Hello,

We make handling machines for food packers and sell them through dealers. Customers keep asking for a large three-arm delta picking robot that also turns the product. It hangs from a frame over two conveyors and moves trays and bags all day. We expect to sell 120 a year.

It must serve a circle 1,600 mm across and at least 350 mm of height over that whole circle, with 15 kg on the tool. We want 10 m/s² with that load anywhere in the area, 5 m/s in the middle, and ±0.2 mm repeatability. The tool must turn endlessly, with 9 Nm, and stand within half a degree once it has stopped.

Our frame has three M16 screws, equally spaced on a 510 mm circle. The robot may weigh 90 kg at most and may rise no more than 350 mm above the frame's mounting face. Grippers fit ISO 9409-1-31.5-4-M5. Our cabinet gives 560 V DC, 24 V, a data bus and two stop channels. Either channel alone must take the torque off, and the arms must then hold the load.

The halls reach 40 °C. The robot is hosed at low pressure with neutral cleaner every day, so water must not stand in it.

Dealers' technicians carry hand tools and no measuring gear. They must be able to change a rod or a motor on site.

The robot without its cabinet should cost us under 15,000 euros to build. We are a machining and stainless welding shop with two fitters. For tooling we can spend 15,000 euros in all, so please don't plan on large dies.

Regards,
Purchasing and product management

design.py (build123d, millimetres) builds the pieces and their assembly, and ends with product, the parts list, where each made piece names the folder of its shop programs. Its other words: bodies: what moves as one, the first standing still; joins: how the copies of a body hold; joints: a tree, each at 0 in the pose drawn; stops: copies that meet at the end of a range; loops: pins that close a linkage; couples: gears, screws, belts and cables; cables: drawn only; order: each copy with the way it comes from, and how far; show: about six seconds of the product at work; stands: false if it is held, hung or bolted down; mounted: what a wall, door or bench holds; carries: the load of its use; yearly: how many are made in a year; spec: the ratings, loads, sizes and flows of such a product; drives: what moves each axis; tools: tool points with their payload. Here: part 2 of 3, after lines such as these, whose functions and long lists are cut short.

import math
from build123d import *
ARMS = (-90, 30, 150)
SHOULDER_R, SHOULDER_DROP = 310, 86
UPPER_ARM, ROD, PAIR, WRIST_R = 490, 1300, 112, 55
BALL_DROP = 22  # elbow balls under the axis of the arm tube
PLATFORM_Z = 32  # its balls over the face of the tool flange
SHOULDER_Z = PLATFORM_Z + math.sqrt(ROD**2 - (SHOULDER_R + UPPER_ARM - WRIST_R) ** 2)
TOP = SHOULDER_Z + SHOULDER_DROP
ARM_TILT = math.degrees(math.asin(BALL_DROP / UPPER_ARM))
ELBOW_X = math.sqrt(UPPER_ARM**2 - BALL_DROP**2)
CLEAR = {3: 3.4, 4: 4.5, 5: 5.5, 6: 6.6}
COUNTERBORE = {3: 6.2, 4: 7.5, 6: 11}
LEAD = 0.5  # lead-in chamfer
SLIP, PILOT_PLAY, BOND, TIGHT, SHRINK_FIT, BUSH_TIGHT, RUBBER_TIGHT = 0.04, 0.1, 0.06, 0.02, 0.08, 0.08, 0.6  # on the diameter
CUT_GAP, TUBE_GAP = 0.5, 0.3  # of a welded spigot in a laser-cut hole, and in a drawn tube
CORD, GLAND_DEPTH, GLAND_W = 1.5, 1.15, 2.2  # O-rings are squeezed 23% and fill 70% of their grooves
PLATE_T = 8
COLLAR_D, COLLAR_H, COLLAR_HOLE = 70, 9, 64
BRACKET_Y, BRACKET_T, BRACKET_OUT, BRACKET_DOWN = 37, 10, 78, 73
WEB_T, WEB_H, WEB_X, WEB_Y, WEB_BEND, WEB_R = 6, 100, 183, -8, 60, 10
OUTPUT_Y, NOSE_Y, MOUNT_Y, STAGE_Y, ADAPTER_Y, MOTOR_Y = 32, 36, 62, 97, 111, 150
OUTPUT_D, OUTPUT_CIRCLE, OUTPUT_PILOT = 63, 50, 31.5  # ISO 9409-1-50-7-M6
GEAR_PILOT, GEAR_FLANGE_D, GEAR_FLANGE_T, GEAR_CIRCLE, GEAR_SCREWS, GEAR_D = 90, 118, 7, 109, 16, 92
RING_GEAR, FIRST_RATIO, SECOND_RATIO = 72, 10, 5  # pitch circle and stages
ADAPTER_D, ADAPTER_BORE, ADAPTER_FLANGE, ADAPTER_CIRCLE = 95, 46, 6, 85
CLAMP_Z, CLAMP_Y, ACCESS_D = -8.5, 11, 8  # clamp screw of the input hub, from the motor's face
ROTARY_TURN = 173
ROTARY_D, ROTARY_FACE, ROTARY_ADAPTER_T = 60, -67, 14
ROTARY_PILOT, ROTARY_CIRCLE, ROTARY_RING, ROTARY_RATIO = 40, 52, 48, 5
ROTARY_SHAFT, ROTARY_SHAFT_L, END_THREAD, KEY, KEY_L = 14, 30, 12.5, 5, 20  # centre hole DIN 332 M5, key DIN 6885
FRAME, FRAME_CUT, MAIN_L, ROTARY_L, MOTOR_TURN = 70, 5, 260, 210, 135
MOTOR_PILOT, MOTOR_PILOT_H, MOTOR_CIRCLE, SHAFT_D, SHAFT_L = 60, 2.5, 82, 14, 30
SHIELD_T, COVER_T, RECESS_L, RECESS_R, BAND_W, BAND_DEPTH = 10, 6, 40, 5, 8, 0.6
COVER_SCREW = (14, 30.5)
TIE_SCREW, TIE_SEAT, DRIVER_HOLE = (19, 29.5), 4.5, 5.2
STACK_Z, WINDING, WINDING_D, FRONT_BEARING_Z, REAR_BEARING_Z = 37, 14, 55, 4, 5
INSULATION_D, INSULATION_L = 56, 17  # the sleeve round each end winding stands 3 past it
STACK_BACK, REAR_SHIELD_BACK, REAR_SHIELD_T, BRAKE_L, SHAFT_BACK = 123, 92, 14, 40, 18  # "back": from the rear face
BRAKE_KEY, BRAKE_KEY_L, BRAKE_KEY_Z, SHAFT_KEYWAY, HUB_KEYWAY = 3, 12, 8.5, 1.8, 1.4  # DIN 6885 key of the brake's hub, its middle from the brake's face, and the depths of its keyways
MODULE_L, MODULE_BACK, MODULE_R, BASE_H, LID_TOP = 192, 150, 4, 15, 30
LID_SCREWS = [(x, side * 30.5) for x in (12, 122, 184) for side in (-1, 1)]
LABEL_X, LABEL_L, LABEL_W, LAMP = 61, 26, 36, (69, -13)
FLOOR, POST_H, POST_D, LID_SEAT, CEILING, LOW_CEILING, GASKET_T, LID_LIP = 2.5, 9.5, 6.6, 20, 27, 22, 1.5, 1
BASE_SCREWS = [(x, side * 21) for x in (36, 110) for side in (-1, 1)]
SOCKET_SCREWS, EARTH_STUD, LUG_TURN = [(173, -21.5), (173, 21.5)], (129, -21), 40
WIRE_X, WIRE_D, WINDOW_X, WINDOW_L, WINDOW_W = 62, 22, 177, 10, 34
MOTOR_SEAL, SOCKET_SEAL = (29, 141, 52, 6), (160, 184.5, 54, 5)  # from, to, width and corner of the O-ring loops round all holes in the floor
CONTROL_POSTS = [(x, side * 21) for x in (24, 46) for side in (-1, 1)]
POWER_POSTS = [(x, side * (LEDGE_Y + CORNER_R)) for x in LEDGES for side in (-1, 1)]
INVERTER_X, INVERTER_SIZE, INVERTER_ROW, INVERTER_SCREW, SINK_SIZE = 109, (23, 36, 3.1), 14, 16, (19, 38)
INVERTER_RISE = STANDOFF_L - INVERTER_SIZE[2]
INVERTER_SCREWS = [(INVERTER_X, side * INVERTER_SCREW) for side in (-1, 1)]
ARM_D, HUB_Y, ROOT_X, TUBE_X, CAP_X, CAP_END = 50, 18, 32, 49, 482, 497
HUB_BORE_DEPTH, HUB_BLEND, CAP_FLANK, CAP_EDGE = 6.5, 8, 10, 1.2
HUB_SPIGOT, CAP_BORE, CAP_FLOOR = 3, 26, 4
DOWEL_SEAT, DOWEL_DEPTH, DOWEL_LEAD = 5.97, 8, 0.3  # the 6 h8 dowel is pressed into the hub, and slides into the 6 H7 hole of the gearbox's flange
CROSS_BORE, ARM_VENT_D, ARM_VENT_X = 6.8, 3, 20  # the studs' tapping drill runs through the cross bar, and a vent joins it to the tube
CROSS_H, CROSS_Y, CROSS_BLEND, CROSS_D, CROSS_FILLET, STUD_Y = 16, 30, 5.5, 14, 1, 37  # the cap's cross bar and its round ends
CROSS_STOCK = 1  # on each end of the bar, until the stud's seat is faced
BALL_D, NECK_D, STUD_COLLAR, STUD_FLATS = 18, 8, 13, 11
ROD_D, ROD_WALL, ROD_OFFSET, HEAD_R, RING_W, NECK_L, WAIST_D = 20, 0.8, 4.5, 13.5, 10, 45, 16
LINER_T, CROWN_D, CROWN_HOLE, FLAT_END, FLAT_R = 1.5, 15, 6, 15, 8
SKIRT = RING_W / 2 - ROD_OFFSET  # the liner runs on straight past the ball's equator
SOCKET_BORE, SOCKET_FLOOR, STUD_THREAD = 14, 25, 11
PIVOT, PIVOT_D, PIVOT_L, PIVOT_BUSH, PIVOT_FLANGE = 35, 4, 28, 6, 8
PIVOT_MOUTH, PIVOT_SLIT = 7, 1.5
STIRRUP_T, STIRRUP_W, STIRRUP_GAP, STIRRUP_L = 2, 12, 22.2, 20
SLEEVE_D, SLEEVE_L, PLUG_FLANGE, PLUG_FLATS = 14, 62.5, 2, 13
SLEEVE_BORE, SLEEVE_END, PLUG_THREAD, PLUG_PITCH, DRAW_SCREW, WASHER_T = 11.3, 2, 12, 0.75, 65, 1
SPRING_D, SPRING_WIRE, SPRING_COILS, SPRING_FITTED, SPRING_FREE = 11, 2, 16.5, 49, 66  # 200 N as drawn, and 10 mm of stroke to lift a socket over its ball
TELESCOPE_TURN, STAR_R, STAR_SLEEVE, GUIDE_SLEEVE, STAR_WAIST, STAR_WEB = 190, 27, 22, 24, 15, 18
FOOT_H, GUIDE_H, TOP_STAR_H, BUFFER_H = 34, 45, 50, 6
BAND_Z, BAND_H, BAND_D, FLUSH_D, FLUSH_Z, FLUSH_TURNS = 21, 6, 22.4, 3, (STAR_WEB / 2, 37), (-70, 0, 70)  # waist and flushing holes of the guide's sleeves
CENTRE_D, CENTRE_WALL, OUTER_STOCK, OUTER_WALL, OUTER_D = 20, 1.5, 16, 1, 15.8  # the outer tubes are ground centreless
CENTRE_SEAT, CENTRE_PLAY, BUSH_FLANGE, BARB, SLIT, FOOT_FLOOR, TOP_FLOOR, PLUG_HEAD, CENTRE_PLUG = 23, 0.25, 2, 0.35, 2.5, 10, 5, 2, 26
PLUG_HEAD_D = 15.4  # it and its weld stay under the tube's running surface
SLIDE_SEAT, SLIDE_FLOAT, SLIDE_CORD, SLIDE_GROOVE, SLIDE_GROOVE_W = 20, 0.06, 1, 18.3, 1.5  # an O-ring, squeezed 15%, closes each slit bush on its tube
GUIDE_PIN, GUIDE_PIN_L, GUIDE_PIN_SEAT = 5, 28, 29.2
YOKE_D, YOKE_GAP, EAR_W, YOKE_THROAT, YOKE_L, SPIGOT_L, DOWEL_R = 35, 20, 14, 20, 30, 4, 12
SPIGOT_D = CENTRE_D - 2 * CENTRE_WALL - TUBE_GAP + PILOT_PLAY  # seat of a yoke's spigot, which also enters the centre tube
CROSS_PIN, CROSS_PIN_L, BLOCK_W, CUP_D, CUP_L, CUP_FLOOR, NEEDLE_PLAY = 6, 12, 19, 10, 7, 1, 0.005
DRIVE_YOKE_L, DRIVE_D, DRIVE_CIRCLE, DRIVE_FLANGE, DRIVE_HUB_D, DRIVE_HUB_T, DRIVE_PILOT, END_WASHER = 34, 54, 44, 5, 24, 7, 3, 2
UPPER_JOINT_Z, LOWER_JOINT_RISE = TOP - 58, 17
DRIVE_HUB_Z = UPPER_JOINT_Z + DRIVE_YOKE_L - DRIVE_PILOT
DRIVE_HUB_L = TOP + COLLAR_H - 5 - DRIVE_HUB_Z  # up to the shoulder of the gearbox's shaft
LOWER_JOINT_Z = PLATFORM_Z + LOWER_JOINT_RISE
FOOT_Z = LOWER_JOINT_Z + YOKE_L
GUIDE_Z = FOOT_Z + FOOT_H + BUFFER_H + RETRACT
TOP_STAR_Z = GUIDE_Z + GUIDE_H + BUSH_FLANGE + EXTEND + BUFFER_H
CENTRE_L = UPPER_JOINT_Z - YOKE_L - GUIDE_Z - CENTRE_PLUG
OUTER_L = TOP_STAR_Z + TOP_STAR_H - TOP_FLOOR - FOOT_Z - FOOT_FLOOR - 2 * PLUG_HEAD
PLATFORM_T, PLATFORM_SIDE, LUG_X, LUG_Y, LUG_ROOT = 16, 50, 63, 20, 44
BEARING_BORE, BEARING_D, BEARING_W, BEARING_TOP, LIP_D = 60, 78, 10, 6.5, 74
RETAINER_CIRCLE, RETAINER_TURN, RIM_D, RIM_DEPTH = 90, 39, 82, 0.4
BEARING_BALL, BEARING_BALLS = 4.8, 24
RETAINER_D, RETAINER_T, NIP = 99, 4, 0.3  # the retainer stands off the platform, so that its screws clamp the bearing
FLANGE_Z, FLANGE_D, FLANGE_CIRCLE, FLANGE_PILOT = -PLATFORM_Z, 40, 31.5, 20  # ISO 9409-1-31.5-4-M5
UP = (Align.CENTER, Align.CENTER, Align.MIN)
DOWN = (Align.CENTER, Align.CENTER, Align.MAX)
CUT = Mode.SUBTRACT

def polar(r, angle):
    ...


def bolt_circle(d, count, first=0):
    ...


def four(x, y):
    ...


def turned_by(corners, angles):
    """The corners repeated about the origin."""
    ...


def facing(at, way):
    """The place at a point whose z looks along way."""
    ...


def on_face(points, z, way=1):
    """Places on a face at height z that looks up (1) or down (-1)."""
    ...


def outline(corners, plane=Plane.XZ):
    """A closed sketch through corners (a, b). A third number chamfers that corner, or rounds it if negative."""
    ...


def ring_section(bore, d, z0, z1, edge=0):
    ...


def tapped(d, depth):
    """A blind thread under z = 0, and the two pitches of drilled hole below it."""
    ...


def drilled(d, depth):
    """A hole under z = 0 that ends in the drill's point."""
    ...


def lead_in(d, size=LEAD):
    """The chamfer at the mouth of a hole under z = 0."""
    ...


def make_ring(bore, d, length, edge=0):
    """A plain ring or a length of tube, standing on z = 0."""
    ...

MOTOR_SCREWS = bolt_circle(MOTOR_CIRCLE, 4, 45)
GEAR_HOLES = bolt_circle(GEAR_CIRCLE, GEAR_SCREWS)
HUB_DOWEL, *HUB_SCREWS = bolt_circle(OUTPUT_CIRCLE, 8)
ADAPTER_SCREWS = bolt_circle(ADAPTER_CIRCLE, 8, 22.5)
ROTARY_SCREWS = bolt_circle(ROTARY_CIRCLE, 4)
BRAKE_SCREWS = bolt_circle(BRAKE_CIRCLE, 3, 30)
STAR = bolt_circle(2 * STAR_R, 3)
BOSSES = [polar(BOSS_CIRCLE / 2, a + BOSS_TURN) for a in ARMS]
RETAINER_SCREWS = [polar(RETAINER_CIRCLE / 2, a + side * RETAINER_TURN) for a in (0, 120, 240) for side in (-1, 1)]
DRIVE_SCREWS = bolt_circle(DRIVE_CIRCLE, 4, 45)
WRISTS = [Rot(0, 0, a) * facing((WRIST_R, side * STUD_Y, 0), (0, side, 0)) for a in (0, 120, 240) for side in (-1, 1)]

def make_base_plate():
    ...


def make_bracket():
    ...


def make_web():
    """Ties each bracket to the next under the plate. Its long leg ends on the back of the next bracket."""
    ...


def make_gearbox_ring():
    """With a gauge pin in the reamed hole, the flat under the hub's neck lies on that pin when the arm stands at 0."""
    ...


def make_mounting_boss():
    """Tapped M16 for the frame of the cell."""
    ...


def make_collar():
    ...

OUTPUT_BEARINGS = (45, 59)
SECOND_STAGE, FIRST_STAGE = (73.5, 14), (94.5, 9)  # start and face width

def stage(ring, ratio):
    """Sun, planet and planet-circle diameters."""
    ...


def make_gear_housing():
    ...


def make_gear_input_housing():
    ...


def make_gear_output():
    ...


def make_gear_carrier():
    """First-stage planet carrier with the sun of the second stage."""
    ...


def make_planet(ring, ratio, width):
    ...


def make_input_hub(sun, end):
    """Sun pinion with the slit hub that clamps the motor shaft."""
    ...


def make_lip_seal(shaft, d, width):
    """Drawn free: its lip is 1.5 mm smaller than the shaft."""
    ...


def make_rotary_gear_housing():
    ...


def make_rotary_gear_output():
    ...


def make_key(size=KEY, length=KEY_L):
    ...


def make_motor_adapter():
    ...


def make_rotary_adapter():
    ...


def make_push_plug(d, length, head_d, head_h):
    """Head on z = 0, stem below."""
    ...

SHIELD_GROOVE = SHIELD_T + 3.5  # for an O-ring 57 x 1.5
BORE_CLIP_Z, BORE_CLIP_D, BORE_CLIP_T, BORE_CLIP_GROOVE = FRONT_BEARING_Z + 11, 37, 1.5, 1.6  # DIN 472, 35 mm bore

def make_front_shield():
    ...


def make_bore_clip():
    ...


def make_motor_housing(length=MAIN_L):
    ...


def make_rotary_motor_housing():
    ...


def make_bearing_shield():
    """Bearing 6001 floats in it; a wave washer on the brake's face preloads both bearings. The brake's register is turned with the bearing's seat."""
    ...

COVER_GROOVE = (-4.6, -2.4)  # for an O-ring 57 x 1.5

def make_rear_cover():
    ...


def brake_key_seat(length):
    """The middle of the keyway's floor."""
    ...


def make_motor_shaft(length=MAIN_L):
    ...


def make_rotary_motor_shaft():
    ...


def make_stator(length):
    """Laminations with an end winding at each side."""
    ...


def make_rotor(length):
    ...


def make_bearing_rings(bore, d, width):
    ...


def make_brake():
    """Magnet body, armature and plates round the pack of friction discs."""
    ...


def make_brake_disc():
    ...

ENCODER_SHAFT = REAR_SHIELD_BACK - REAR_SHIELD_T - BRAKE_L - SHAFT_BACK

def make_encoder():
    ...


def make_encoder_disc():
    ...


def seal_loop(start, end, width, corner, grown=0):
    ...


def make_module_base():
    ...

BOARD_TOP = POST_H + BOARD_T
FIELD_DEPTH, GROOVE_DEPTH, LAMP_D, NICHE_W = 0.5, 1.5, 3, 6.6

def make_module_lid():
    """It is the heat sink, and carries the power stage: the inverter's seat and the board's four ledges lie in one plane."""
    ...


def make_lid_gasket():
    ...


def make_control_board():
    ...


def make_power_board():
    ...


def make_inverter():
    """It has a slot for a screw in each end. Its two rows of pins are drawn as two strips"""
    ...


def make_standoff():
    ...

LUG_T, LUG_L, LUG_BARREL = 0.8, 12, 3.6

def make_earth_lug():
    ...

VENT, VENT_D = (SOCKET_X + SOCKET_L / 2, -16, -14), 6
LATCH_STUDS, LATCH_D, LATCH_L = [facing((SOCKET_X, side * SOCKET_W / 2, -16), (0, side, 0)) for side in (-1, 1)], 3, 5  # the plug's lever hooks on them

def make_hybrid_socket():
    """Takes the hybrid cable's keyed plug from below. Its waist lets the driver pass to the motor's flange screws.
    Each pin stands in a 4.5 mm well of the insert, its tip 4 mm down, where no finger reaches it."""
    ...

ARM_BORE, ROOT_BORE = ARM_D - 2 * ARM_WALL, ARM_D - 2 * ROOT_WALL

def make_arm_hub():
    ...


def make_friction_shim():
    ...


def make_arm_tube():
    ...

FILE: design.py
def cap_section():
    """Round like the tube, with two flanks that run down and blend into the cross bar."""
    r, top, bottom, end = ARM_D / 2, BALL_DROP - CROSS_H / 2, BALL_DROP + CROSS_H / 2, STUD_Y + CROSS_STOCK
    x, y = polar(r, 90 - CAP_FLANK)
    foot = y - (top - x) * math.tan(math.radians(CAP_FLANK))
    with BuildSketch() as section:
        with BuildLine():
            ThreePointArc((x, y), (-r, 0), (x, -y))
            FilletPolyline((x, -y), (top, -foot), (top, -end), radius=CROSS_BLEND)
            Polyline((top, -end), (bottom, -end), (bottom, end), (top, end))
            FilletPolyline((top, end), (top, foot), (x, y), radius=CROSS_BLEND)
        make_face()
    return section.sketch


CROSS_ENDS = [facing((BALL_DROP, side * STUD_Y, ELBOW_X - CAP_X), (0, side, 0)) for side in (-1, 1)]


def round_end():
    """What is milled off an end of the cross bar. The stud's seat is z = 0."""
    r, root = CROSS_D / 2, CROSS_Y - STUD_Y
    with BuildPart() as waste:
        revolve(outline([(0, 0), (r, 0, LEAD), (r, root, -CROSS_FILLET), (CROSS_H, root), (CROSS_H, CROSS_STOCK), (0, CROSS_STOCK)]), Axis.Z)
    return waste.part


def make_arm_cap():
    """z runs out along the arm from the end of the tube. The cross bar for the two ball studs, on +x, is of one piece with the cap, so that no weld lies where it bends:
    15 kg at 10 m/s2 on the rim gives its ends a stress range of 70 MPa, twice that in the fillet, where unwelded 304 bears 400.
    The arm is purged and vented through the studs' holes while it is welded; the studs then close them."""
    spigot, length = (ARM_BORE - TUBE_GAP) / 2, CAP_END - CAP_X
    with BuildPart() as cap:
        extrude(cap_section(), length, dir=(0, 0, 1))
        chamfer(cap.faces().sort_by(Axis.Z)[-1].edges(), CAP_EDGE)
        revolve(outline([(0, 0), (spigot, 0), (spigot, -4, LEAD), (0, -4)]), Axis.Z)
        with Locations((0, 0, length - CAP_FLOOR)):
            Cylinder(CAP_BORE / 2, 2 * length, align=DOWN, mode=CUT)
        with Locations(*CROSS_ENDS):
            add(round_end(), mode=CUT)
            add(tapped(8, STUD_THREAD + 2), mode=CUT)
            Cylinder(CROSS_BORE / 2, STUD_Y, align=DOWN, mode=CUT)
        with Locations((ARM_VENT_X, 0, ELBOW_X - CAP_X)):
            Cylinder(ARM_VENT_D / 2, length, align=DOWN, mode=CUT)
    return cap.part


# ======== Ball joints, rods and spring units
STUD_SEAT = STUD_Y - PAIR / 2


def stud_section():
    seat, r = STUD_SEAT, STUD_COLLAR / 2
    with BuildSketch(Plane.XZ) as section:
        add(outline([(0, seat - STUD_THREAD), (4, seat - STUD_THREAD, 0.8), (4, seat - 2), (3.1, seat - 2, -0.5), (3.1, seat, -0.5), (r, seat), (r, seat + 4.5), (NECK_D / 2, seat + 7, -2), (NECK_D / 2, 0), (0, 0)], Plane.XY))
        Circle(BALL_D / 2)
        split(bisect_by=Plane.YZ)
        fillet(section.vertices().sort_by_distance((NECK_D / 2, -BALL_D / 2, 0))[0], 2)
    return section.sketch


def make_ball_stud():
    with BuildPart() as stud:
        revolve(stud_section(), Axis.Z)
        with Locations((STUD_FLATS / 2 + 2, 0, STUD_SEAT), (-STUD_FLATS / 2 - 2, 0, STUD_SEAT)):
            Box(4, STUD_COLLAR, 7, align=UP, mode=CUT)
    return stud.part


def socket_section():
    """The turned blank, about the axis of the tube."""
    r, spigot, waist = ROD_D / 2, (ROD_D - TUBE_GAP) / 2 - ROD_WALL, WAIST_D / 2
    with BuildSketch(Plane.XZ) as section:
        add(outline([(0, 0), (0, -SOCKET_FLOOR), (SOCKET_BORE / 2, -SOCKET_FLOOR), (SOCKET_BORE / 2, -NECK_L - 4), (spigot, -NECK_L - 4, LEAD), (spigot, -NECK_L), (r, -NECK_L), (r, -24, -8), (waist, -16, -8), (waist, 0)], Plane.XY))
        Circle(HEAD_R)
        split(bisect_by=Plane.YZ)
        fillet(section.vertices().sort_by_distance((waist, -11, 0))[0], 4)
    return section.sketch


def socket_flats():
    """What is milled off each side of the ring."""
    a = RING_W / 2
    return [outline([(side * a, HEAD_R + 9), (side * a, -FLAT_END, -FLAT_R), (side * (a + 12), -FLAT_END - 12), (side * (a + 12), HEAD_R + 9)]) for side in (-1, 1)]


def make_socket():
    """Open ring at the end of a rod. The tube's axis is z, the ball's centre lies at x = -ROD_OFFSET."""
    seat = BALL_D / 2 + LINER_T
    with BuildPart() as socket:
        revolve(socket_section(), Axis.Z)
        for flat in socket_flats():
            extrude(flat, HEAD_R + 1, both=True, mode=CUT)
        with Locations(facing((-ROD_OFFSET, 0, 0), (1, 0, 0))):
            Sphere(seat, arc_size1=0, align=(Align.CENTER, Align.CENTER, Align.MIN), mode=CUT)
            Cylinder(seat, 1, align=DOWN, mode=CUT)
            Cylinder(CROWN_D / 2, RING_W, align=UP, mode=CUT)
        with Locations(facing((-ROD_OFFSET, 0, -PIVOT), (0, 1, 0))):
            Hole((PIVOT_D - TIGHT) / 2)
        with Locations(*[facing((-ROD_OFFSET, side * ROD_D / 2, -PIVOT), (0, side, 0)) for side in (-1, 1)]):
            add(lead_in(PIVOT_D - TIGHT, (PIVOT_MOUTH - PIVOT_D) / 2 + 1), mode=CUT)
    return socket.part


LINER_BACK = ROD_OFFSET + RING_W / 2


def liner_section():
    with BuildSketch(Plane.XZ) as section:
        Circle(BALL_D / 2 + LINER_T)
        add(outline([(0, 0), ((CROWN_D + BUSH_TIGHT) / 2, 0), ((CROWN_D + BUSH_TIGHT) / 2, LINER_BACK, 0.3), (0, LINER_BACK)], Plane.XY))
        Circle(BALL_D / 2 + 0.02, mode=CUT)
        add(outline([(CROWN_HOLE / 2, 0), (BALL_D, 0), (BALL_D, LINER_BACK), (CROWN_HOLE / 2, LINER_BACK)], Plane.XY), mode=Mode.INTERSECT)
        with Locations((BALL_D / 2 + 0.02, 0)):
            Rectangle(LINER_T - 0.02, SKIRT, align=(Align.MIN, Align.MAX))
    return section.sketch


def make_liner():
    with BuildPart() as liner:
        revolve(liner_section(), Axis.Z)
    return liner.part


def make_rod_tube():
    return make_ring(ROD_D - 2 * ROD_WALL, ROD_D, ROD - 2 * NECK_L)


def make_stirrup():
    """The pivot is the y axis; the bridge lies on +x."""
    a, b, back, end = STIRRUP_GAP / 2, STIRRUP_GAP / 2 + STIRRUP_T, STIRRUP_L, -STIRRUP_W / 2
    bow = [(end, -b), (back, -b, -2 * STIRRUP_T), (back, b, -2 * STIRRUP_T), (end, b), (end, a), (back - STIRRUP_T, a, -STIRRUP_T), (back - STIRRUP_T, -a, -STIRRUP_T), (end, -a)]
    with BuildPart() as stirrup:
        extrude(outline(bow, Plane.XY), STIRRUP_W / 2, both=True)
        with BuildSketch(Plane.XZ):
            with Locations((back, 0)):
                SlotCenterToCenter(2 * back, STIRRUP_W)
            Circle(PIVOT_BUSH / 2, mode=CUT)
        extrude(amount=b, both=True, mode=Mode.INTERSECT)
        with Locations(facing((back, 0, 0), (1, 0, 0))):
            Hole(CLEAR[5] / 2)
    return stirrup.part


def make_bush(bore, seat, length, flange_d, flange, tight=0, barb=0, nose=2.3, slit=0):
    """Flange on z = 0, barrel below. A barb snaps out under the seat, and a slit along +y lets it through."""
    r, catch = (seat + tight) / 2, -length - 0.2
    end = [(bore / 2, catch - nose, 0.3), (r + barb - LEAD, catch - nose), (r + barb, catch - 0.1 * nose), (r + barb, catch), (r, catch)] if barb else [(bore / 2, -length), (r, -length, 0.3)]
    with BuildPart() as bush:
        revolve(outline([*end, (r, 0), (flange_d / 2, 0), (flange_d / 2, flange), (bore / 2, flange, 0.3)]), Axis.Z)
        if slit:
            Box(slit, flange_d, 4 * length, align=(Align.CENTER, Align.MIN, Align.CENTER), mode=CUT)
    return bush.part


def make_pivot_bush():
    """Clips into the stirrup from outside; the pin then keeps its slit open."""
    return make_bush(PIVOT_D + 0.2, PIVOT_BUSH, STIRRUP_T, PIVOT_FLANGE, (PIVOT_L - STIRRUP_GAP) / 2 - STIRRUP_T, barb=0.3, nose=0.8, slit=PIVOT_SLIT)


PLUG_L, PLUG_BORE, PLUG_STUD, RELIEF, STUD_RELIEF_D = 6, 9, 6, 1.5, 3.8


def make_spring_sleeve():
    r, bore, thread = SLEEVE_D / 2, SLEEVE_BORE / 2, PLUG_THREAD / 2
    with BuildPart() as sleeve:
        revolve(outline([(thread, 0), (r, 0), (r, SLEEVE_L, 1.5), (2.6, SLEEVE_L), (2.6, SLEEVE_L - SLEEVE_END), (bore, SLEEVE_L - SLEEVE_END), (bore, PLUG_L + 2), (thread, PLUG_L + 2)]), Axis.Z)
    return sleeve.part


def make_sleeve_plug():
    """Its M5 stud takes the stirrup, and its hollow the draw screw's head as the unit shortens."""
    r, thread, neck, tip = SLEEVE_D / 2, PLUG_THREAD / 2, -PLUG_FLANGE - RELIEF, -PLUG_FLANGE - PLUG_STUD
    stud = [(0, tip), (5 / 2, tip, LEAD), (5 / 2, neck), (STUD_RELIEF_D / 2, neck), (STUD_RELIEF_D / 2, -PLUG_FLANGE)]
    cup = [(r, -PLUG_FLANGE), (r, 0), (thread - 0.6, 0), (thread - 0.6, RELIEF), (thread, RELIEF), (thread, PLUG_L, LEAD), (PLUG_BORE / 2, PLUG_L), (PLUG_BORE / 2, 0), (0, 0)]
    with BuildPart() as plug:
        revolve(outline(stud + cup), Axis.Z)
        with Locations((PLUG_FLATS / 2 + 1, 0), (-PLUG_FLATS / 2 - 1, 0)):
            Box(2, SLEEVE_D, PLUG_FLANGE, align=DOWN, mode=CUT)
    return plug.part


def make_spring():
    return make_ring(SPRING_D - 2 * SPRING_WIRE, SPRING_D, SPRING_FITTED)


# ======== Universal joints and telescope
def ear_section(length):
    """A yoke seen along its pin."""
    a, wide = EAR_W / 2, DRIVE_D / 2 + 1
    with BuildSketch(Plane.YZ) as section:
        add(outline([(-a, 0), (a, 0), (a, YOKE_THROAT, -5.5), (wide, YOKE_THROAT), (wide, length), (-wide, length), (-wide, YOKE_THROAT), (-a, YOKE_THROAT, -5.5)], Plane.XY))
        Circle(a)
    return section.sketch


def make_fork(corners):
    """The ears of a yoke on its turned blank. The pin is the x axis."""
    with BuildPart() as fork:
        revolve(outline(corners), Axis.Z)
        extrude(ear_section(max(c[1] for c in corners)), DRIVE_D, both=True, mode=Mode.INTERSECT)
        with Locations((0, 0, YOKE_THROAT)):
            Box(YOKE_GAP, YOKE_D, YOKE_D, align=DOWN, mode=CUT)
        with Locations(Plane.YZ):
            Cylinder((CUP_D - TIGHT) / 2, 2 * YOKE_D, mode=CUT)
        with Locations(*[facing((side * YOKE_D / 2, 0, 0), (side, 0, 0)) for side in (-1, 1)]):
            add(lead_in(CUP_D - TIGHT, EYE_LEAD), mode=CUT)
    return fork.part


EYE_LEAD, DRIVE_RECESS = 1, 11
YOKE_BLANK = [(0, -EAR_W / 2), (YOKE_D / 2, -EAR_W / 2), (YOKE_D / 2, YOKE_L, 0.3), ((SPIGOT_D - PILOT_PLAY) / 2, YOKE_L), ((SPIGOT_D - PILOT_PLAY) / 2, YOKE_L + SPIGOT_L, LEAD), (0, YOKE_L + SPIGOT_L)]
DRIVE_YOKE_BLANK = [(0, -EAR_W / 2), (YOKE_D / 2, -EAR_W / 2), (YOKE_D / 2, DRIVE_YOKE_L - DRIVE_FLANGE), (DRIVE_D / 2, DRIVE_YOKE_L - DRIVE_FLANGE, LEAD), (DRIVE_D / 2, DRIVE_YOKE_L),
                    (DRIVE_HUB_D / 2, DRIVE_YOKE_L, LEAD), (DRIVE_HUB_D / 2, DRIVE_YOKE_L - DRIVE_RECESS), (0, DRIVE_YOKE_L - DRIVE_RECESS)]
KEYWAY_TO = ROTARY_SHAFT / 2 + 2.3


def make_yoke():
    with BuildPart() as yoke:
        add(make_fork(YOKE_BLANK))
        Hole(6 / 2)
        with Locations((-DOWEL_R, 0, YOKE_L)):
            Cylinder(3 / 2, 5, align=DOWN, mode=CUT)
    return yoke.part


def make_drive_yoke():
    with BuildPart() as yoke:
        add(make_fork(DRIVE_YOKE_BLANK))
        with Locations(*DRIVE_SCREWS):
            Hole(CLEAR[4] / 2)
        with Locations((0, DRIVE_CIRCLE / 2)):
            Hole(3 / 2)
    return yoke.part


def drive_hub_section():
    bore, r, flange = ROTARY_SHAFT / 2, (DRIVE_HUB_D - SLIP) / 2, DRIVE_PILOT + DRIVE_HUB_T
    return outline([(bore, 0), (r, 0, LEAD), (r, DRIVE_PILOT), (DRIVE_D / 2, DRIVE_PILOT), (DRIVE_D / 2, flange, LEAD), (r, flange), (r, DRIVE_HUB_L, LEAD), (bore, DRIVE_HUB_L, LEAD)])


def make_drive_hub():
    """Its H7 bore slides onto the gearbox's h7 shaft by hand. The key drives it, and the end screw clamps it against the shoulder"""
    with BuildPart() as hub:
        revolve(drive_hub_section(), Axis.Z)
        Box(KEYWAY_TO, KEY, DRIVE_HUB_L, align=(Align.MIN, Align.CENTER, Align.MIN), mode=CUT)
        with Locations(*DRIVE_SCREWS):
            Hole(4 / 2)
        with Locations((DRIVE_CIRCLE / 2, 0, DRIVE_PILOT)):
            Cylinder(3 / 2, 5, align=UP, mode=CUT)
    return hub.part


PIN_START = YOKE_GAP / 2 + CUP_L - CUP_FLOOR - CROSS_PIN_L
PIN_SEATS = [Rot(0, 0, a) * facing((BLOCK_W / 2, 0, 0), (1, 0, 0)) for a in (0, 90, 180, 270)]


def make_cross_block():
    """Each pin is pressed to the floor of its seat."""
    with BuildPart() as block:
        extrude(outline([(x, y, 3) for x, y in four(BLOCK_W / 2, BLOCK_W / 2)], Plane.XY), EAR_W / 2, both=True)
        chamfer(block.faces().filter_by(Axis.Z).edges(), 0.8)
        with Locations(*PIN_SEATS):
            Cylinder((CROSS_PIN - TIGHT) / 2, BLOCK_W / 2 - PIN_START, align=DOWN, mode=CUT)
            add(lead_in(CROSS_PIN - TIGHT, 0.3), mode=CUT)
    return block.part


def make_needle_cup():
    """Its needles and lip seal are drawn as one with the cup. It is pressed in until its floor bears on the end of the pin."""
    bore, depth = (CROSS_PIN + NEEDLE_PLAY) / 2, CUP_L - CUP_FLOOR + NEEDLE_PLAY
    with BuildPart() as cup:
        revolve(outline([(bore, 0, 0.3), (CUP_D / 2, 0, 0.4), (CUP_D / 2, CUP_L, -0.6), (0, CUP_L), (0, depth), (bore, depth)]), Axis.Z)
    return cup.part


def star_section(sleeve):
    """Three sleeves joined by hollow flanks."""
    x, y = polar(STAR_R, 60)
    r = sleeve / 2
    flank = (y**2 + (STAR_WAIST - x) ** 2 - r**2) / (2 * (r + x - STAR_WAIST))
    hollows = bolt_circle(2 * (STAR_WAIST + flank), 3, 60)
    with BuildSketch() as section:
        Polygon(*[p for pair in zip(STAR, hollows) for p in pair], align=None)
        with Locations(*hollows):
            Circle(flank, mode=CUT)
        with Locations(*STAR):
            Circle(r)
    return section.sketch


def make_star(height, sleeve=STAR_SLEEVE):
    with BuildPart() as star:
        extrude(star_section(sleeve), STAR_WEB, dir=(0, 0, 1))
        with Locations(*on_face(STAR, STAR_WEB)):
            Cylinder(sleeve / 2, height - STAR_WEB, align=UP)
    return star.part


BUFFER_SEAT, FOOT_SCREW_Z, FOOT_SEAT = 11, 8, 6


def sleeve_holes(sleeve, heights):
    return [Rot(0, 0, a) * Pos(STAR_R, 0, z) * Rot(0, 0, turn) * facing((sleeve / 2, 0, 0), (1, 0, 0)) for a in (0, 120, 240) for z in heights for turn in FLUSH_TURNS]


FLUSH_HOLES, DRAIN_HOLES = sleeve_holes(GUIDE_SLEEVE, FLUSH_Z), sleeve_holes(STAR_SLEEVE, [FOOT_FLOOR + FLUSH_D])


def make_foot_star():
    with BuildPart() as star:
        add(make_star(FOOT_H))
        with Locations(*on_face(STAR, FOOT_H)):
            CounterBoreHole(CLEAR[6] / 2, OUTER_D / 2, FOOT_H - FOOT_FLOOR)
            add(lead_in(OUTER_D), mode=CUT)
        with Locations(*STAR):
            Cylinder(COUNTERBORE[6] / 2, FOOT_SEAT, align=UP, mode=CUT)
        with Locations(*DRAIN_HOLES):
            Cylinder(FLUSH_D / 2, STAR_SLEEVE / 2, align=DOWN, mode=CUT)
        with Locations((0, 0, STAR_WEB)):
            CounterBoreHole(CLEAR[6] / 2, BUFFER_SEAT / 2, STAR_WEB - FOOT_SCREW_Z)
        with Locations(*on_face([(0, 0)], 0, -1)):
            Cylinder(SPIGOT_D / 2, SPIGOT_L + 0.5, align=DOWN, mode=CUT)
            add(lead_in(SPIGOT_D), mode=CUT)
        with Locations((DOWEL_R, 0)):
            Cylinder(3 / 2, 6, align=UP, mode=CUT)
    return star.part


def make_guide_star():
    """The pin stops in the cone of its seat. A drift reaches it through the flushing hole opposite, once that tube and its bush are out."""
    with BuildPart() as star:
        add(make_star(GUIDE_H, GUIDE_SLEEVE))
        with Locations(*on_face(STAR, GUIDE_H)):
            Hole(SLIDE_SEAT / 2)
            add(lead_in(SLIDE_SEAT), mode=CUT)
        with Locations(*on_face(STAR, BAND_Z)):
            add(make_ring(BAND_D, GUIDE_SLEEVE + 1, BAND_H), mode=CUT)
        with Locations((0, 0, STAR_WEB)):
            Hole(CENTRE_D / 2)
            add(lead_in(CENTRE_D), mode=CUT)
        with Locations(*FLUSH_HOLES):
            Cylinder(FLUSH_D / 2, GUIDE_SLEEVE / 2, align=DOWN, mode=CUT)
        with Locations(facing((-STAR_WAIST - 1, 0, STAR_WEB / 2), (-1, 0, 0))):
            Hole(FLUSH_D / 2)
            add(drilled(GUIDE_PIN - TIGHT, GUIDE_PIN_SEAT), mode=CUT)
            add(lead_in(GUIDE_PIN - TIGHT, 1 + LEAD), mode=CUT)
    return star.part


def make_top_star():
    with BuildPart() as star:
        add(make_star(TOP_STAR_H))
        with Locations(*on_face(STAR, 0, -1)):
            CounterBoreHole(CLEAR[6] / 2, OUTER_D / 2, TOP_STAR_H - TOP_FLOOR)
            add(lead_in(OUTER_D), mode=CUT)
        with Locations((0, 0, STAR_WEB)):
            Hole(CENTRE_SEAT / 2)
            add(lead_in(CENTRE_SEAT), mode=CUT)
    return star.part


def make_slide_bush():
    """It floats in its sleeve on the O-ring, which takes up the play, the wear and the errors of pitch."""
    with BuildPart() as bush:
        add(make_bush(OUTER_D, SLIDE_SEAT, GUIDE_H, GUIDE_SLEEVE, BUSH_FLANGE, -SLIDE_FLOAT, BARB, slit=SLIT))
        revolve(ring_section(SLIDE_GROOVE, GUIDE_SLEEVE, -(GUIDE_H + SLIDE_GROOVE_W) / 2, -(GUIDE_H - SLIDE_GROOVE_W) / 2), Axis.Z, mode=CUT)
    return bush.part


def make_centre_bush():
    """It only steadies the top star, and is loose so that it doesn't fight the three slide bushes."""
    return make_bush(CENTRE_D + CENTRE_PLAY, CENTRE_SEAT, STAR_WEB, CENTRE_D + 8, BUSH_FLANGE, barb=BARB, slit=SLIT)


def make_centre_tube():
    return make_ring(CENTRE_D - 2 * CENTRE_WALL, CENTRE_D, CENTRE_L)


def make_outer_tube():
    return make_ring(OUTER_STOCK - 2 * OUTER_WALL, OUTER_D - SLIP, OUTER_L)

def make_centre_plug():
    r, spigot = (CENTRE_D - SLIP) / 2, (CENTRE_D - TUBE_GAP) / 2 - CENTRE_WALL
    with BuildPart() as plug:
        revolve(outline([(0, 0), (r, 0, LEAD), (r, CENTRE_PLUG), (spigot, CENTRE_PLUG), (spigot, CENTRE_PLUG + SPIGOT_L, LEAD), (0, CENTRE_PLUG + SPIGOT_L)]), Axis.Z)
        with Locations(facing((0, 0, STAR_WEB / 2), (1, 0, 0))):
            Hole(GUIDE_PIN / 2)
    return plug.part


def make_tube_plug():
    r, spigot = PLUG_HEAD_D / 2, (OUTER_STOCK - TUBE_GAP) / 2 - OUTER_WALL
    with BuildPart() as plug:
        revolve(outline([(3, 0), (r, 0, LEAD), (r, PLUG_HEAD), (spigot, PLUG_HEAD), (spigot, 12, LEAD), (3, 12)]), Axis.Z)
    return plug.part


# ======== Platform
def platform_outline():
    half = [(PLATFORM_SIDE, LUG_Y - 6, -6), (LUG_X, LUG_Y + 1, -3), (LUG_X, STUD_Y, -1), (LUG_ROOT, STUD_Y, -10)]
    return outline(turned_by([(x, -y, r) for x, y, r in half[::-1]] + half, (0, 120, 240)), Plane.XY)


def make_platform():
    top, seat = PLATFORM_T / 2, BEARING_D / 2
    with BuildPart() as platform:
        extrude(platform_outline(), top, both=True)
        chamfer(platform.faces().sort_by(Axis.Z)[-1].edges(), 0.8)
        revolve(outline([(0, -top), (seat + LEAD, -top), (seat, LEAD - top), (seat, BEARING_TOP), (LIP_D / 2, BEARING_TOP),
                         (LIP_D / 2, top - RIM_DEPTH), (RIM_D / 2, top - RIM_DEPTH), (RIM_D / 2, top), (0, top)]), Axis.Z, mode=CUT)
        with Locations(*RETAINER_SCREWS):
            Hole(4 / 2)
        with Locations(*WRISTS):
            add(tapped(8, STUD_THREAD + 2), mode=CUT)
    return platform.part


def make_retainer():
    under, spigot, ring = -PLATFORM_T / 2 - NIP, (BEARING_D - 0.1) / 2, BEARING_TOP - BEARING_W
    with BuildPart() as retainer:
        revolve(outline([(LIP_D / 2, under - RETAINER_T, LEAD), (RETAINER_D / 2, under - RETAINER_T, 1), (RETAINER_D / 2, under), (spigot, under), (spigot, ring, LEAD), (LIP_D / 2, ring)]), Axis.Z)
        with Locations(*RETAINER_SCREWS):
            Hole(CLEAR[4] / 2)
    return retainer.part


BALL_CIRCLE = (BEARING_BORE + BEARING_D) / 2


def make_platform_bearing():
    """Inner ring, outer ring, and the balls in their cage. They show from above; the cage's back closes the side toward the food."""
    rings = []
    for bore, d in ((BEARING_BORE, BALL_CIRCLE - 3.4), (BALL_CIRCLE + 3.4, BEARING_D)):
        with BuildPart() as ring:
            add(make_ring(bore, d, BEARING_W, 0.3))
            with Locations((0, 0, BEARING_W / 2)):
                Torus(BALL_CIRCLE / 2, BEARING_BALL / 2 + 0.02, mode=CUT)
        rings.append(ring.part)
    with BuildPart() as ball:
        Sphere(BEARING_BALL / 2)
    return *rings, ball.part, make_ring(BALL_CIRCLE - 3.2, BALL_CIRCLE + 3.4, (BEARING_W - BEARING_BALL) / 2)


CLIP_T, CLIP_GROOVE, CLIP_BACK, CLIP_LUG = 2, 57, 5.8, 7.4  # DIN 471, 60 mm shaft
CUP_Z = LOWER_JOINT_RISE - YOKE_L
FLANGE_SCREW_Z = FLANGE_Z + 10
FLANGE_DOWEL, FLANGE_HOLES = (0, FLANGE_CIRCLE / 2), bolt_circle(FLANGE_CIRCLE, 4, 45)


def make_tool_flange():
    """A cup in the platform's bearing, with the lower yoke on its floor and the tool's face below."""
    top, seat, clip, boss = PLATFORM_T / 2, (BEARING_BORE + TIGHT) / 2, BEARING_TOP - BEARING_W, (FLANGE_D - 0.02) / 2
    outside = [(boss, FLANGE_Z, LEAD), (boss, CUP_Z - 7), (seat, CUP_Z + 3), (seat, clip - CLIP_T - 0.15), (CLIP_GROOVE / 2, clip - CLIP_T - 0.15), (CLIP_GROOVE / 2, clip), (seat, clip),
               (seat, BEARING_TOP), (32, BEARING_TOP), (32, top)]
    inside = [(26, top, 1.5), (26, -4), (YOKE_D / 2 + 1, CUP_Z), (SPIGOT_D / 2, CUP_Z, LEAD), (SPIGOT_D / 2, CUP_Z - SPIGOT_L - 0.5), (CLEAR[6] / 2, CUP_Z - SPIGOT_L - 0.5), (CLEAR[6] / 2, FLANGE_SCREW_Z),
              (COUNTERBORE[6] / 2, FLANGE_SCREW_Z), (COUNTERBORE[6] / 2, FLANGE_Z + 4), (FLANGE_PILOT / 2, FLANGE_Z + 4), (FLANGE_PILOT / 2, FLANGE_Z, LEAD)]
    with BuildPart() as flange:
        revolve(outline(outside + inside), Axis.Z)
        with Locations(*on_face(FLANGE_HOLES, FLANGE_Z, -1)):
            add(tapped(5, 8), mode=CUT)
        with Locations((*FLANGE_DOWEL, FLANGE_Z)):
            Cylinder(5 / 2, 6, align=UP, mode=CUT)
        with Locations((DOWEL_R, 0, CUP_Z)):
            Cylinder(3 / 2, 6, align=DOWN, mode=CUT)
    return flange.part


def make_circlip():
    with BuildPart() as clip:
        with BuildSketch():
            with Locations((-1.2, 0)):
                Circle(CLIP_GROOVE / 2 + CLIP_BACK - 1.2)
            Rectangle(CLIP_GROOVE, 16, align=(Align.MIN, Align.CENTER))
            Circle(CLIP_GROOVE / 2 + CLIP_LUG, mode=Mode.INTERSECT)
            Circle(CLIP_GROOVE / 2, mode=CUT)
            Rectangle(CLIP_GROOVE, 3, align=(Align.MIN, Align.CENTER), mode=CUT)
            with Locations(*[((CLIP_GROOVE + CLIP_LUG) / 2, side * 4.7) for side in (-1, 1)]):
                Circle(2.5 / 2, mode=CUT)
        extrude(amount=CLIP_T)
    return clip.part


# ======== Standard parts
def make_screw(d, length, button=False):
    """ISO 4762 cap screw, or ISO 7380 button head."""
    head, key = ({3: (5.7, 2), 4: (7.6, 2.5)} if button else {3: (5.5, 2.5), 4: (7, 3), 5: (8.5, 4), 6: (10, 5)})[d]
    high = 0.55 * d if button else d
    crown = [(head / 2, 0.15 * high), (0.45 * head, 0.4 * high), (0.21 * head, high)] if button else [(head / 2, high, 0.1 * d)]
    with BuildPart() as screw:
        revolve(outline([(0, -length), (d / 2, -length, 0.12 * d), (d / 2, 0), (head / 2, 0), *crown, (0, high)]), Axis.Z)
        with BuildSketch(Plane.XY.offset(high)):
            RegularPolygon(key / 2, 6, major_radius=False)
        extrude(amount=-0.55 * high, mode=CUT)
    return screw.part


def make_set_screw():
    """ISO 4026 M6 x 10, its top face on z = 0."""
    with BuildPart() as screw:
        revolve(outline([(0, -10), (3, -10, 0.6), (3, 0), (0, 0)]), Axis.Z)
        with BuildSketch():
            RegularPolygon(3 / 2, 6, major_radius=False)
        extrude(amount=-3.9, mode=CUT)
    return screw.part


NUT_H = 2.5


def make_nut():
    """ISO 4035 thin nut M5."""
    with BuildPart() as nut:
        with BuildSketch():
            RegularPolygon(4, 6, major_radius=False)
            Circle(2.5, mode=CUT)
        extrude(amount=NUT_H)
        revolve(outline([(0, 0), (4.6, 0, 0.55), (4.6, NUT_H, 0.55), (0, NUT_H)]), Axis.Z, mode=Mode.INTERSECT)
    return nut.part


def make_dowel(d, length):
    with BuildPart() as dowel:
        revolve(outline([(0, 0), (d / 2, 0, 0.1 * d), (d / 2, length, 0.1 * d), (0, length)]), Axis.Z)
    return dowel.part


def make_o_ring(bore, cord=CORD):
    with BuildPart() as ring:
        Torus((bore + cord) / 2, cord / 2)
    return ring.part


def make_laid_o_ring(loop):
    """An O-ring as it lies in a groove with rounded corners."""
    path = seal_loop(*loop).wire()
    with BuildPart() as ring:
        with BuildSketch(Plane(path @ 0, z_dir=path % 0)):
            Circle(CORD / 2)
        sweep(path=path)
    return ring.part


# ======== Where everything stands
SIDES = (-1, 1)
FLIP = Rot(180, 0, 0)
arms = [Rot(0, 0, a) for a in ARMS]
shoulders = [arm * Pos(SHOULDER_R, 0, SHOULDER_Z) * Rot(-90, 0, 0) for arm in arms]
uppers = [arm * Pos(SHOULDER_R, 0, SHOULDER_Z) * Rot(0, -ARM_TILT, 0) for arm in arms]
outputs = [upper * Rot(-90, 0, 0) for upper in uppers]
rotary = Pos(0, 0, TOP + COLLAR_H - ROTARY_FACE) * Rot(0, 0, ROTARY_TURN)
rotary_output = Pos(0, 0, TOP + COLLAR_H - ROTARY_FACE) * Rot(0, 0, TELESCOPE_TURN + 180)
mains = [shoulder * Pos(0, 0, MOTOR_Y) * Rot(0, 0, MOTOR_TURN) for shoulder in shoulders]
motors = [*mains, rotary]
lengths = [MAIN_L, MAIN_L, MAIN_L, ROTARY_L]
rears = [motor * Pos(0, 0, length) for motor, length in zip(motors, lengths)]
windings = [place for motor, rear in zip(motors, rears) for place in (motor * Pos(0, 0, STACK_Z - INSULATION_L), rear * Pos(0, 0, -STACK_BACK))]
shields = [rear * Pos(0, 0, -REAR_SHIELD_BACK) for rear in rears]
brakes = [shield * Pos(0, 0, REAR_SHIELD_T) for shield in shields]
encoders = [brake * Pos(0, 0, BRAKE_L) for brake in brakes]
modules = [rear * Location(Plane((0, FRAME / 2, -MODULE_BACK), (0, 0, 1), (0, 1, 0))) for rear in rears]
ELBOW, WRIST = Vector(SHOULDER_R + UPPER_ARM, 0, SHOULDER_Z), Vector(WRIST_R, 0, PLATFORM_Z)
ends = [(ELBOW, ELBOW - WRIST), (WRIST, WRIST - ELBOW)]
balls = [arm * Location(Plane(at + (0, side * PAIR / 2, 0), (0, side, 0), way)) for arm in arms for side in SIDES for at, way in ends]  # x outward, z away from the rod
units = [arm * Location(Plane(at, (0, 1, 0), way)) * Pos(0, 0, -PIVOT) * Rot(0, 90, 0) for arm in arms for at, way in ends]  # z along the spring
stirrups = [unit * Pos(0, 0, side * PAIR / 2) * Rot(0, side * 90, 0) for unit in units for side in SIDES]
BRIDGE = PAIR / 2 - STIRRUP_L
SLEEVE_Z = PLUG_FLANGE - BRIDGE
SPRING_Z = SLEEVE_Z + SLEEVE_L - SLEEVE_END - SPRING_FITTED
platform = Pos(0, 0, PLATFORM_Z) * Rot(0, 0, ARMS[0])
shaft = Rot(0, 0, TELESCOPE_TURN)
tool = shaft * Pos(0, 0, PLATFORM_Z) * Rot(0, 0, 90)
crosses = [shaft * Pos(0, 0, UPPER_JOINT_Z), shaft * Pos(0, 0, LOWER_JOINT_Z)]
forks = [crosses[0] * Rot(0, 0, 90), crosses[0] * FLIP, crosses[1] * Rot(0, 0, 180), crosses[1] * Rot(0, 0, -90) * FLIP]
foot, guide, top_star = (shaft * Pos(0, 0, z) for z in (FOOT_Z, GUIDE_Z, TOP_STAR_Z))
drive_hub = shaft * Pos(0, 0, DRIVE_HUB_Z) * Rot(0, 0, 180)
wrist_bearing = platform * Pos(0, 0, BEARING_TOP - BEARING_W)


def copies(shape, frames, places=(Pos(),)):
    return [frame * place * shape for frame in frames for place in places]


if __name__ == "__main__":
    front_inner, front_outer = make_bearing_rings(15, 35, 11)
    rear_inner, rear_outer = make_bearing_rings(12, 28, 8)
    platform_inner, platform_outer, platform_ball, platform_cage = make_platform_bearing()
    m4x10, m4x16, m5x20, m6x16, input_bearing = make_screw(4, 10, True), make_screw(4, 16), make_screw(5, 20), make_screw(6, 16), make_ring(20, 32, 7, 0.3)
    assembly = Compound(children=[
        Pos(0, 0, TOP) * make_base_plate(),  # Base plate-1
        *copies(make_bracket(), shoulders, [Pos(0, 0, BRACKET_Y + BRACKET_T) * FLIP]),  # Bracket
        *copies(make_web(), arms, [Pos(WEB_X, WEB_Y, TOP - PLATE_T - WEB_H)]),  # Web
        *copies(make_gearbox_ring(), shoulders),  # Gearbox ring
        *copies(make_mounting_boss(), on_face(BOSSES, TOP)),  # Mounting boss
        Pos(0, 0, TOP) * Rot(0, 0, ROTARY_TURN) * make_collar(),  # Collar-1
        *copies(make_gear_housing(), shoulders),  # Gear housing
        *copies(make_gear_input_housing(), shoulders, [Rot(0, 0, MOTOR_TURN)]),  # Gear input housing
        *copies(make_lip_seal(OUTPUT_D, 86, 7), shoulders, [Pos(0, 0, NOSE_Y)]),  # Output seal
        *copies(make_ring(60, 78, 10, 0.3), shoulders, [Pos(0, 0, y) for y in OUTPUT_BEARINGS]),  # Output bearing
        *copies(make_gear_output(), outputs),  # Gear output
        *copies(make_planet(RING_GEAR, SECOND_RATIO, SECOND_STAGE[1]), outputs, on_face(bolt_circle(stage(RING_GEAR, SECOND_RATIO)[2], 4), SECOND_STAGE[0])),  # Second planet
        *copies(make_gear_carrier(), shoulders),  # Gear carrier
        *copies(make_planet(RING_GEAR, FIRST_RATIO, FIRST_STAGE[1]), shoulders, on_face(bolt_circle(stage(RING_GEAR, FIRST_RATIO)[2], 3), FIRST_STAGE[0])),  # First planet
        *copies(make_input_hub(stage(RING_GEAR, FIRST_RATIO)[0], FIRST_STAGE[0] - MOTOR_Y), mains),  # Gear input
        *copies(input_bearing, shoulders, [Pos(0, 0, ADAPTER_Y + 7)]),  # Input bearing
        *copies(m5x20, shoulders, on_face(GEAR_HOLES, MOUNT_Y + GEAR_FLANGE_T)),  # Gearbox screw
        *copies(make_o_ring(43), shoulders, [Pos(0, 0, ADAPTER_Y + 4.1)]),  # Adapter O-ring
        *copies(make_motor_adapter(), mains),  # Motor adapter
        *copies(m4x16, mains, on_face(ADAPTER_SCREWS, ADAPTER_Y + ADAPTER_FLANGE - MOTOR_Y)),  # Adapter screw
        rotary * make_rotary_gear_housing(),  # Rotary gear housing-1
        rotary * Pos(0, 0, ROTARY_FACE - 3) * make_lip_seal(17, 30, 4),  # Rotary output seal-1
        rotary * Pos(0, 0, ROTARY_FACE + 1) * make_ring(17, 35, 14, 0.3),  # Rotary output bearing-1
        rotary_output * make_rotary_gear_output(),  # Rotary gear output-1
        *copies(make_planet(ROTARY_RING, ROTARY_RATIO, 9), [rotary_output], on_face(bolt_circle(stage(ROTARY_RING, ROTARY_RATIO)[2], 3), -45.5)),  # Rotary planet
        rotary * make_input_hub(stage(ROTARY_RING, ROTARY_RATIO)[0], -45.5),  # Rotary gear input-1
        rotary * Pos(0, 0, -ROTARY_ADAPTER_T - 9) * input_bearing,  # Rotary input bearing-1
        rotary_output * Pos(ROTARY_SHAFT / 2 - 3, 0, ROTARY_FACE - 20) * make_key(),  # Key-1
        *copies(make_screw(5, 25), [rotary], on_face(ROTARY_SCREWS, ROTARY_FACE - COLLAR_H - PLATE_T, -1)),  # Collar screw
        rotary * make_rotary_adapter(),  # Rotary adapter-1
        *copies(m4x16, [rotary], on_face(ROTARY_SCREWS, -7)),  # Rotary adapter screw
        *copies(make_screw(4, 12), motors, [facing((4, CLAMP_Y, CLAMP_Z), (1, 0, 0))]),  # Clamp screw
        *copies(make_push_plug(ACCESS_D + RUBBER_TIGHT, 5, 10, 1), motors, [facing((FRAME / 2, CLAMP_Y, CLAMP_Z), (1, 0, 0))]),  # Access plug
        *copies(m5x20, motors, on_face(MOTOR_SCREWS, SHIELD_T)),  # Motor screw
        *copies(make_motor_housing(), mains),  # Motor housing
        rotary * make_rotary_motor_housing(),  # Rotary motor housing-1
        *copies(make_stator(MAIN_L), mains),  # Stator
        rotary * make_stator(ROTARY_L),  # Rotary stator-1
        *copies(make_ring(WINDING_D + BOND, INSULATION_D, INSULATION_L), windings),  # Winding sleeve
        *copies(make_motor_shaft(), mains),  # Motor shaft
        rotary * make_rotary_motor_shaft(),  # Rotary motor shaft-1
        *copies(make_rotor(MAIN_L), mains, [Pos(0, 0, STACK_Z)]),  # Rotor
        rotary * Pos(0, 0, STACK_Z) * make_rotor(ROTARY_L),  # Rotary rotor-1
        *copies(make_front_shield(), motors),  # Front shield
        *copies(make_o_ring(57), motors, [Pos(0, 0, SHIELD_GROOVE)]),  # Shield O-ring
        *copies(make_lip_seal(15, 30, 5), motors, [Pos(0, 0, -MOTOR_PILOT_H)]),  # Shaft seal
        *copies(front_inner, motors, [Pos(0, 0, FRONT_BEARING_Z)]),  # Front bearing inner
        *copies(front_outer, motors, [Pos(0, 0, FRONT_BEARING_Z)]),  # Front bearing outer
        *copies(make_bore_clip(), motors, [Pos(0, 0, BORE_CLIP_Z)]),  # Bearing clip
        *copies(m4x16, motors, on_face(four(*TIE_SCREW), TIE_SEAT, -1)),  # Shield screw
        *copies(make_screw(4, 8), motors, [facing((0, FRAME / 2, SHIELD_T / 2), (0, 1, 0))]),  # Earth screw
        *copies(make_bearing_shield(), shields),  # Bearing shield
        *copies(rear_inner, shields, [Pos(0, 0, REAR_BEARING_Z)]),  # Rear bearing inner
        *copies(rear_outer, shields, [Pos(0, 0, REAR_BEARING_Z)]),  # Rear bearing outer
        *copies(make_ring(22, 27.6, 1), shields, [Pos(0, 0, REAR_BEARING_Z + 8)]),  # Wave washer
        *copies(make_key(BRAKE_KEY, BRAKE_KEY_L), [motor * Pos(brake_key_seat(length)) for motor, length in zip(motors, lengths)]),  # Brake key
        *copies(make_brake(), brakes[:3]),  # Brake
        brakes[3] * make_brake(),  # Rotary brake-1
        *copies(make_brake_disc(), brakes[:3]),  # Brake disc
        brakes[3] * make_brake_disc(),  # Rotary brake disc-1
        *copies(make_encoder(), encoders),  # Encoder
        *copies(make_encoder_disc(), encoders),  # Encoder disc
        *copies(make_screw(3, 50), encoders, on_face(BRAKE_SCREWS, 2)),  # Brake screw
        *copies(make_screw(3, 8), encoders, [Pos(0, 0, ENCODER_SHAFT + 2)]),  # Encoder screw
        *copies(make_rear_cover(), rears, [Pos(0, 0, -COVER_T)]),  # Rear cover
        *copies(make_o_ring(57), rears, [Pos(0, 0, sum(COVER_GROOVE) / 2 - COVER_T)]),  # Cover O-ring
        *copies(make_screw(4, 16, True), rears, on_face(four(*COVER_SCREW), 0)),  # Cover screw
        *copies(make_module_base(), modules),  # Module base
        *copies(make_laid_o_ring(MOTOR_SEAL), modules, [Pos(0, 0, GLAND_DEPTH / 2)]),  # Module O-ring
        *copies(make_laid_o_ring(SOCKET_SEAL), modules, [Pos(0, 0, GLAND_DEPTH / 2)]),  # Socket O-ring
        *copies(make_bush(WIRE_D - 2.5, WIRE_D, 5, WIRE_D + 4, 1, RUBBER_TIGHT), modules, [Pos(WIRE_X, 0, FLOOR)]),  # Grommet
        *copies(m4x10, modules, on_face(BASE_SCREWS, FLOOR)),  # Module screw
        *copies(make_earth_lug(), modules, [Pos(*EARTH_STUD, FLOOR) * Rot(0, 0, LUG_TURN)]),  # Earth lug
        *copies(m4x10, modules, on_face([EARTH_STUD], FLOOR + LUG_T)),  # Earth stud
        *copies(make_hybrid_socket(), modules),  # Hybrid socket
        *copies(make_push_plug(LATCH_D, LATCH_L, 5, 2), modules, LATCH_STUDS),  # Latch stud
        *copies(make_push_plug(VENT_D + RUBBER_TIGHT, 4, 11, 1.5), modules, [facing(VENT, (1, 0, 0))]),  # Vent plug
        *copies(m4x10, modules, on_face(SOCKET_SCREWS, FLOOR)),  # Socket screw
        *copies(make_control_board(), modules, [Pos(0, 0, POST_H)]),  # Control board
        *copies(make_power_board(), modules, [Pos(0, 0, POST_H)]),  # Power board
        *copies(make_screw(3, 6), modules, on_face(CONTROL_POSTS, BOARD_TOP) + on_face(POWER_POSTS, POST_H, -1)),  # Board screw
        *copies(make_standoff(), modules, on_face(POWER_POSTS, BOARD_TOP)),  # Standoff
        *copies(make_inverter(), modules, [Pos(INVERTER_X, 0, BOARD_TOP)]),  # Inverter
        *copies(make_screw(3, 8, True), modules, on_face(INVERTER_SCREWS, BOARD_TOP + INVERTER_RISE, -1)),  # Inverter screw
        *copies(make_lid_gasket(), modules, [Pos(0, 0, BASE_H - (GASKET_T - GLAND_DEPTH) / 2)]),  # Lid gasket
        *copies(make_module_lid(), modules),  # Module lid
        *copies(make_push_plug(LAMP_D - BOND, 16, 4, 0.5), modules, [Pos(*LAMP, LID_TOP - FIELD_DEPTH)]),  # Light pipe
        *copies(make_screw(3, 12), modules, on_face(LID_SCREWS, LID_SEAT)),  # Lid screw
        *copies(make_arm_hub(), uppers),  # Arm hub
        *copies(make_friction_shim(), outputs, [Pos(0, 0, OUTPUT_Y)]),  # Friction shim
        *copies(make_dowel(6, 14), outputs, [Pos(*HUB_DOWEL, OUTPUT_Y - DOWEL_DEPTH)]),  # Hub dowel
        *copies(make_screw(6, 20), outputs, on_face(HUB_SCREWS, HUB_Y + HUB_BORE_DEPTH, -1)),  # Hub screw
        *copies(make_arm_tube(), uppers, [Pos(TUBE_X, 0, 0) * Rot(0, 90, 0)]),  # Arm tube
        *copies(make_arm_cap(), uppers, [Pos(CAP_X, 0, 0) * Rot(0, 90, 0)]),  # Arm cap
        *copies(make_ball_stud(), balls, [Rot(0, 90, 0)]),  # Ball stud
        *copies(make_socket(), balls, [Pos(ROD_OFFSET, 0, 0)]),  # Socket
        *copies(make_liner(), balls, [Rot(0, 90, 0)]),  # Liner
        *copies(make_rod_tube(), balls[::2], [Pos(ROD_OFFSET, 0, NECK_L - ROD)]),  # Rod tube
        *copies(make_dowel(PIVOT_D, PIVOT_L), balls, [Pos(0, PIVOT_L / 2, -PIVOT) * Rot(90, 0, 0)]),  # Pivot pin
        *copies(make_stirrup(), stirrups),  # Stirrup
        *copies(make_pivot_bush(), stirrups, [Location(Plane((0, side * (STIRRUP_GAP / 2 + STIRRUP_T), 0), (0, 0, side), (0, side, 0))) for side in SIDES]),  # Pivot bush
        *copies(make_spring_sleeve(), units, [Pos(0, 0, SLEEVE_Z)]),  # Spring sleeve
        *copies(make_sleeve_plug(), units, [Pos(0, 0, SLEEVE_Z)]),  # Sleeve plug
        *copies(make_nut(), units, [Pos(0, 0, -BRIDGE - STIRRUP_T) * FLIP]),  # Stirrup nut
        *copies(make_spring(), units, [Pos(0, 0, SPRING_Z)]),  # Spring
        *copies(make_ring(5.3, 10, WASHER_T), units, [Pos(0, 0, SPRING_Z - WASHER_T)]),  # Spring seat
        *copies(make_screw(5, DRAW_SCREW), units, [Pos(0, 0, SPRING_Z - WASHER_T) * FLIP]),  # Draw screw
        *copies(make_nut(), units, [Pos(0, 0, BRIDGE - NUT_H), Pos(0, 0, BRIDGE + STIRRUP_T)]),  # Draw nut
        drive_hub * make_drive_hub(),  # Drive hub-1
        drive_hub * Pos(0, 0, -END_WASHER) * make_ring(5.5, 18, END_WASHER),  # End washer-1
        drive_hub * Pos(0, 0, -END_WASHER) * FLIP * make_screw(5, 12),  # End screw-1
        drive_hub * Pos(DRIVE_CIRCLE / 2, 0, DRIVE_PILOT - 4) * make_dowel(3, 8),  # Drive dowel-1
        forks[0] * make_drive_yoke(),  # Drive yoke-1
        *copies(make_screw(4, 12), forks[:1], on_face(DRIVE_SCREWS, DRIVE_YOKE_L - DRIVE_FLANGE, -1)),  # Drive screw
        *copies(make_yoke(), forks[1:]),  # Yoke
        forks[1] * Pos(0, 0, YOKE_THROAT) * FLIP * make_set_screw(),  # Sealing screw-1
        *copies(make_needle_cup(), forks, [facing((side * YOKE_GAP / 2, 0, 0), (side, 0, 0)) for side in SIDES]),  # Needle cup
        *copies(make_cross_block(), crosses),  # Cross block
        *copies(make_dowel(CROSS_PIN, CROSS_PIN_L), crosses, [seat * Pos(0, 0, PIN_START - BLOCK_W / 2) for seat in PIN_SEATS]),  # Cross pin
        guide * Pos(0, 0, CENTRE_PLUG) * make_centre_tube(),  # Centre tube-1
        guide * make_centre_plug(),  # Centre plug-1
        guide * make_guide_star(),  # Guide star-1
        guide * facing((-STAR_WAIST + 0.5, 0, STAR_WEB / 2), (1, 0, 0)) * make_dowel(GUIDE_PIN, GUIDE_PIN_L),  # Guide pin-1
        *copies(make_slide_bush(), [guide], [Rot(0, 0, a) * Pos(STAR_R, 0, GUIDE_H) * Rot(0, 0, 90) for a in (0, 120, 240)]),  # Slide bush
        *copies(make_o_ring(18, SLIDE_CORD), [guide], on_face(STAR, GUIDE_H / 2)),  # Slide O-ring
        *copies(make_ring(OUTER_D - RUBBER_TIGHT, STAR_SLEEVE, BUFFER_H, 1), [top_star], on_face(STAR, -BUFFER_H)),  # Stop ring
        top_star * make_top_star(),  # Top star-1
        top_star * Pos(0, 0, STAR_WEB) * make_centre_bush(),  # Centre bush-1
        *copies(make_outer_tube(), [foot], on_face(STAR, FOOT_FLOOR + PLUG_HEAD)),  # Outer tube
        *copies(make_tube_plug(), [foot], on_face(STAR, FOOT_FLOOR) + on_face(STAR, FOOT_FLOOR + 2 * PLUG_HEAD + OUTER_L, -1)),  # Tube plug

        *copies(m6x16, [foot], on_face(STAR, FOOT_SEAT, -1) + on_face(STAR, TOP_STAR_Z + TOP_STAR_H - FOOT_Z)),  # Tube screw
        foot * make_foot_star(),  # Foot star-1
        foot * Pos(0, 0, STAR_WEB) * make_push_plug(BUFFER_SEAT + RUBBER_TIGHT, 3.5, 14, FOOT_H + BUFFER_H - STAR_WEB),  # Buffer-1
        *copies(m6x16, [foot * Pos(0, 0, FOOT_SCREW_Z), tool * Pos(0, 0, FLANGE_SCREW_Z) * FLIP]),  # Yoke screw
        *copies(make_dowel(3, 8), forks[2:], [Pos(-DOWEL_R, 0, YOKE_L - 4)]),  # Yoke dowel
        platform * make_platform(),  # Platform-1
        wrist_bearing * platform_outer,  # Platform bearing outer-1
        wrist_bearing * platform_inner,  # Platform bearing inner-1
        wrist_bearing * platform_cage,  # Platform bearing cage-1
        *copies(platform_ball, [wrist_bearing], on_face(bolt_circle(BALL_CIRCLE, BEARING_BALLS), BEARING_W / 2)),  # Platform bearing ball
        platform * make_retainer(),  # Retainer-1
        *copies(make_screw(4, 12, True), [platform], on_face(RETAINER_SCREWS, -PLATFORM_T / 2 - NIP - RETAINER_T, -1)),  # Retainer screw
        tool * make_tool_flange(),  # Tool flange-1
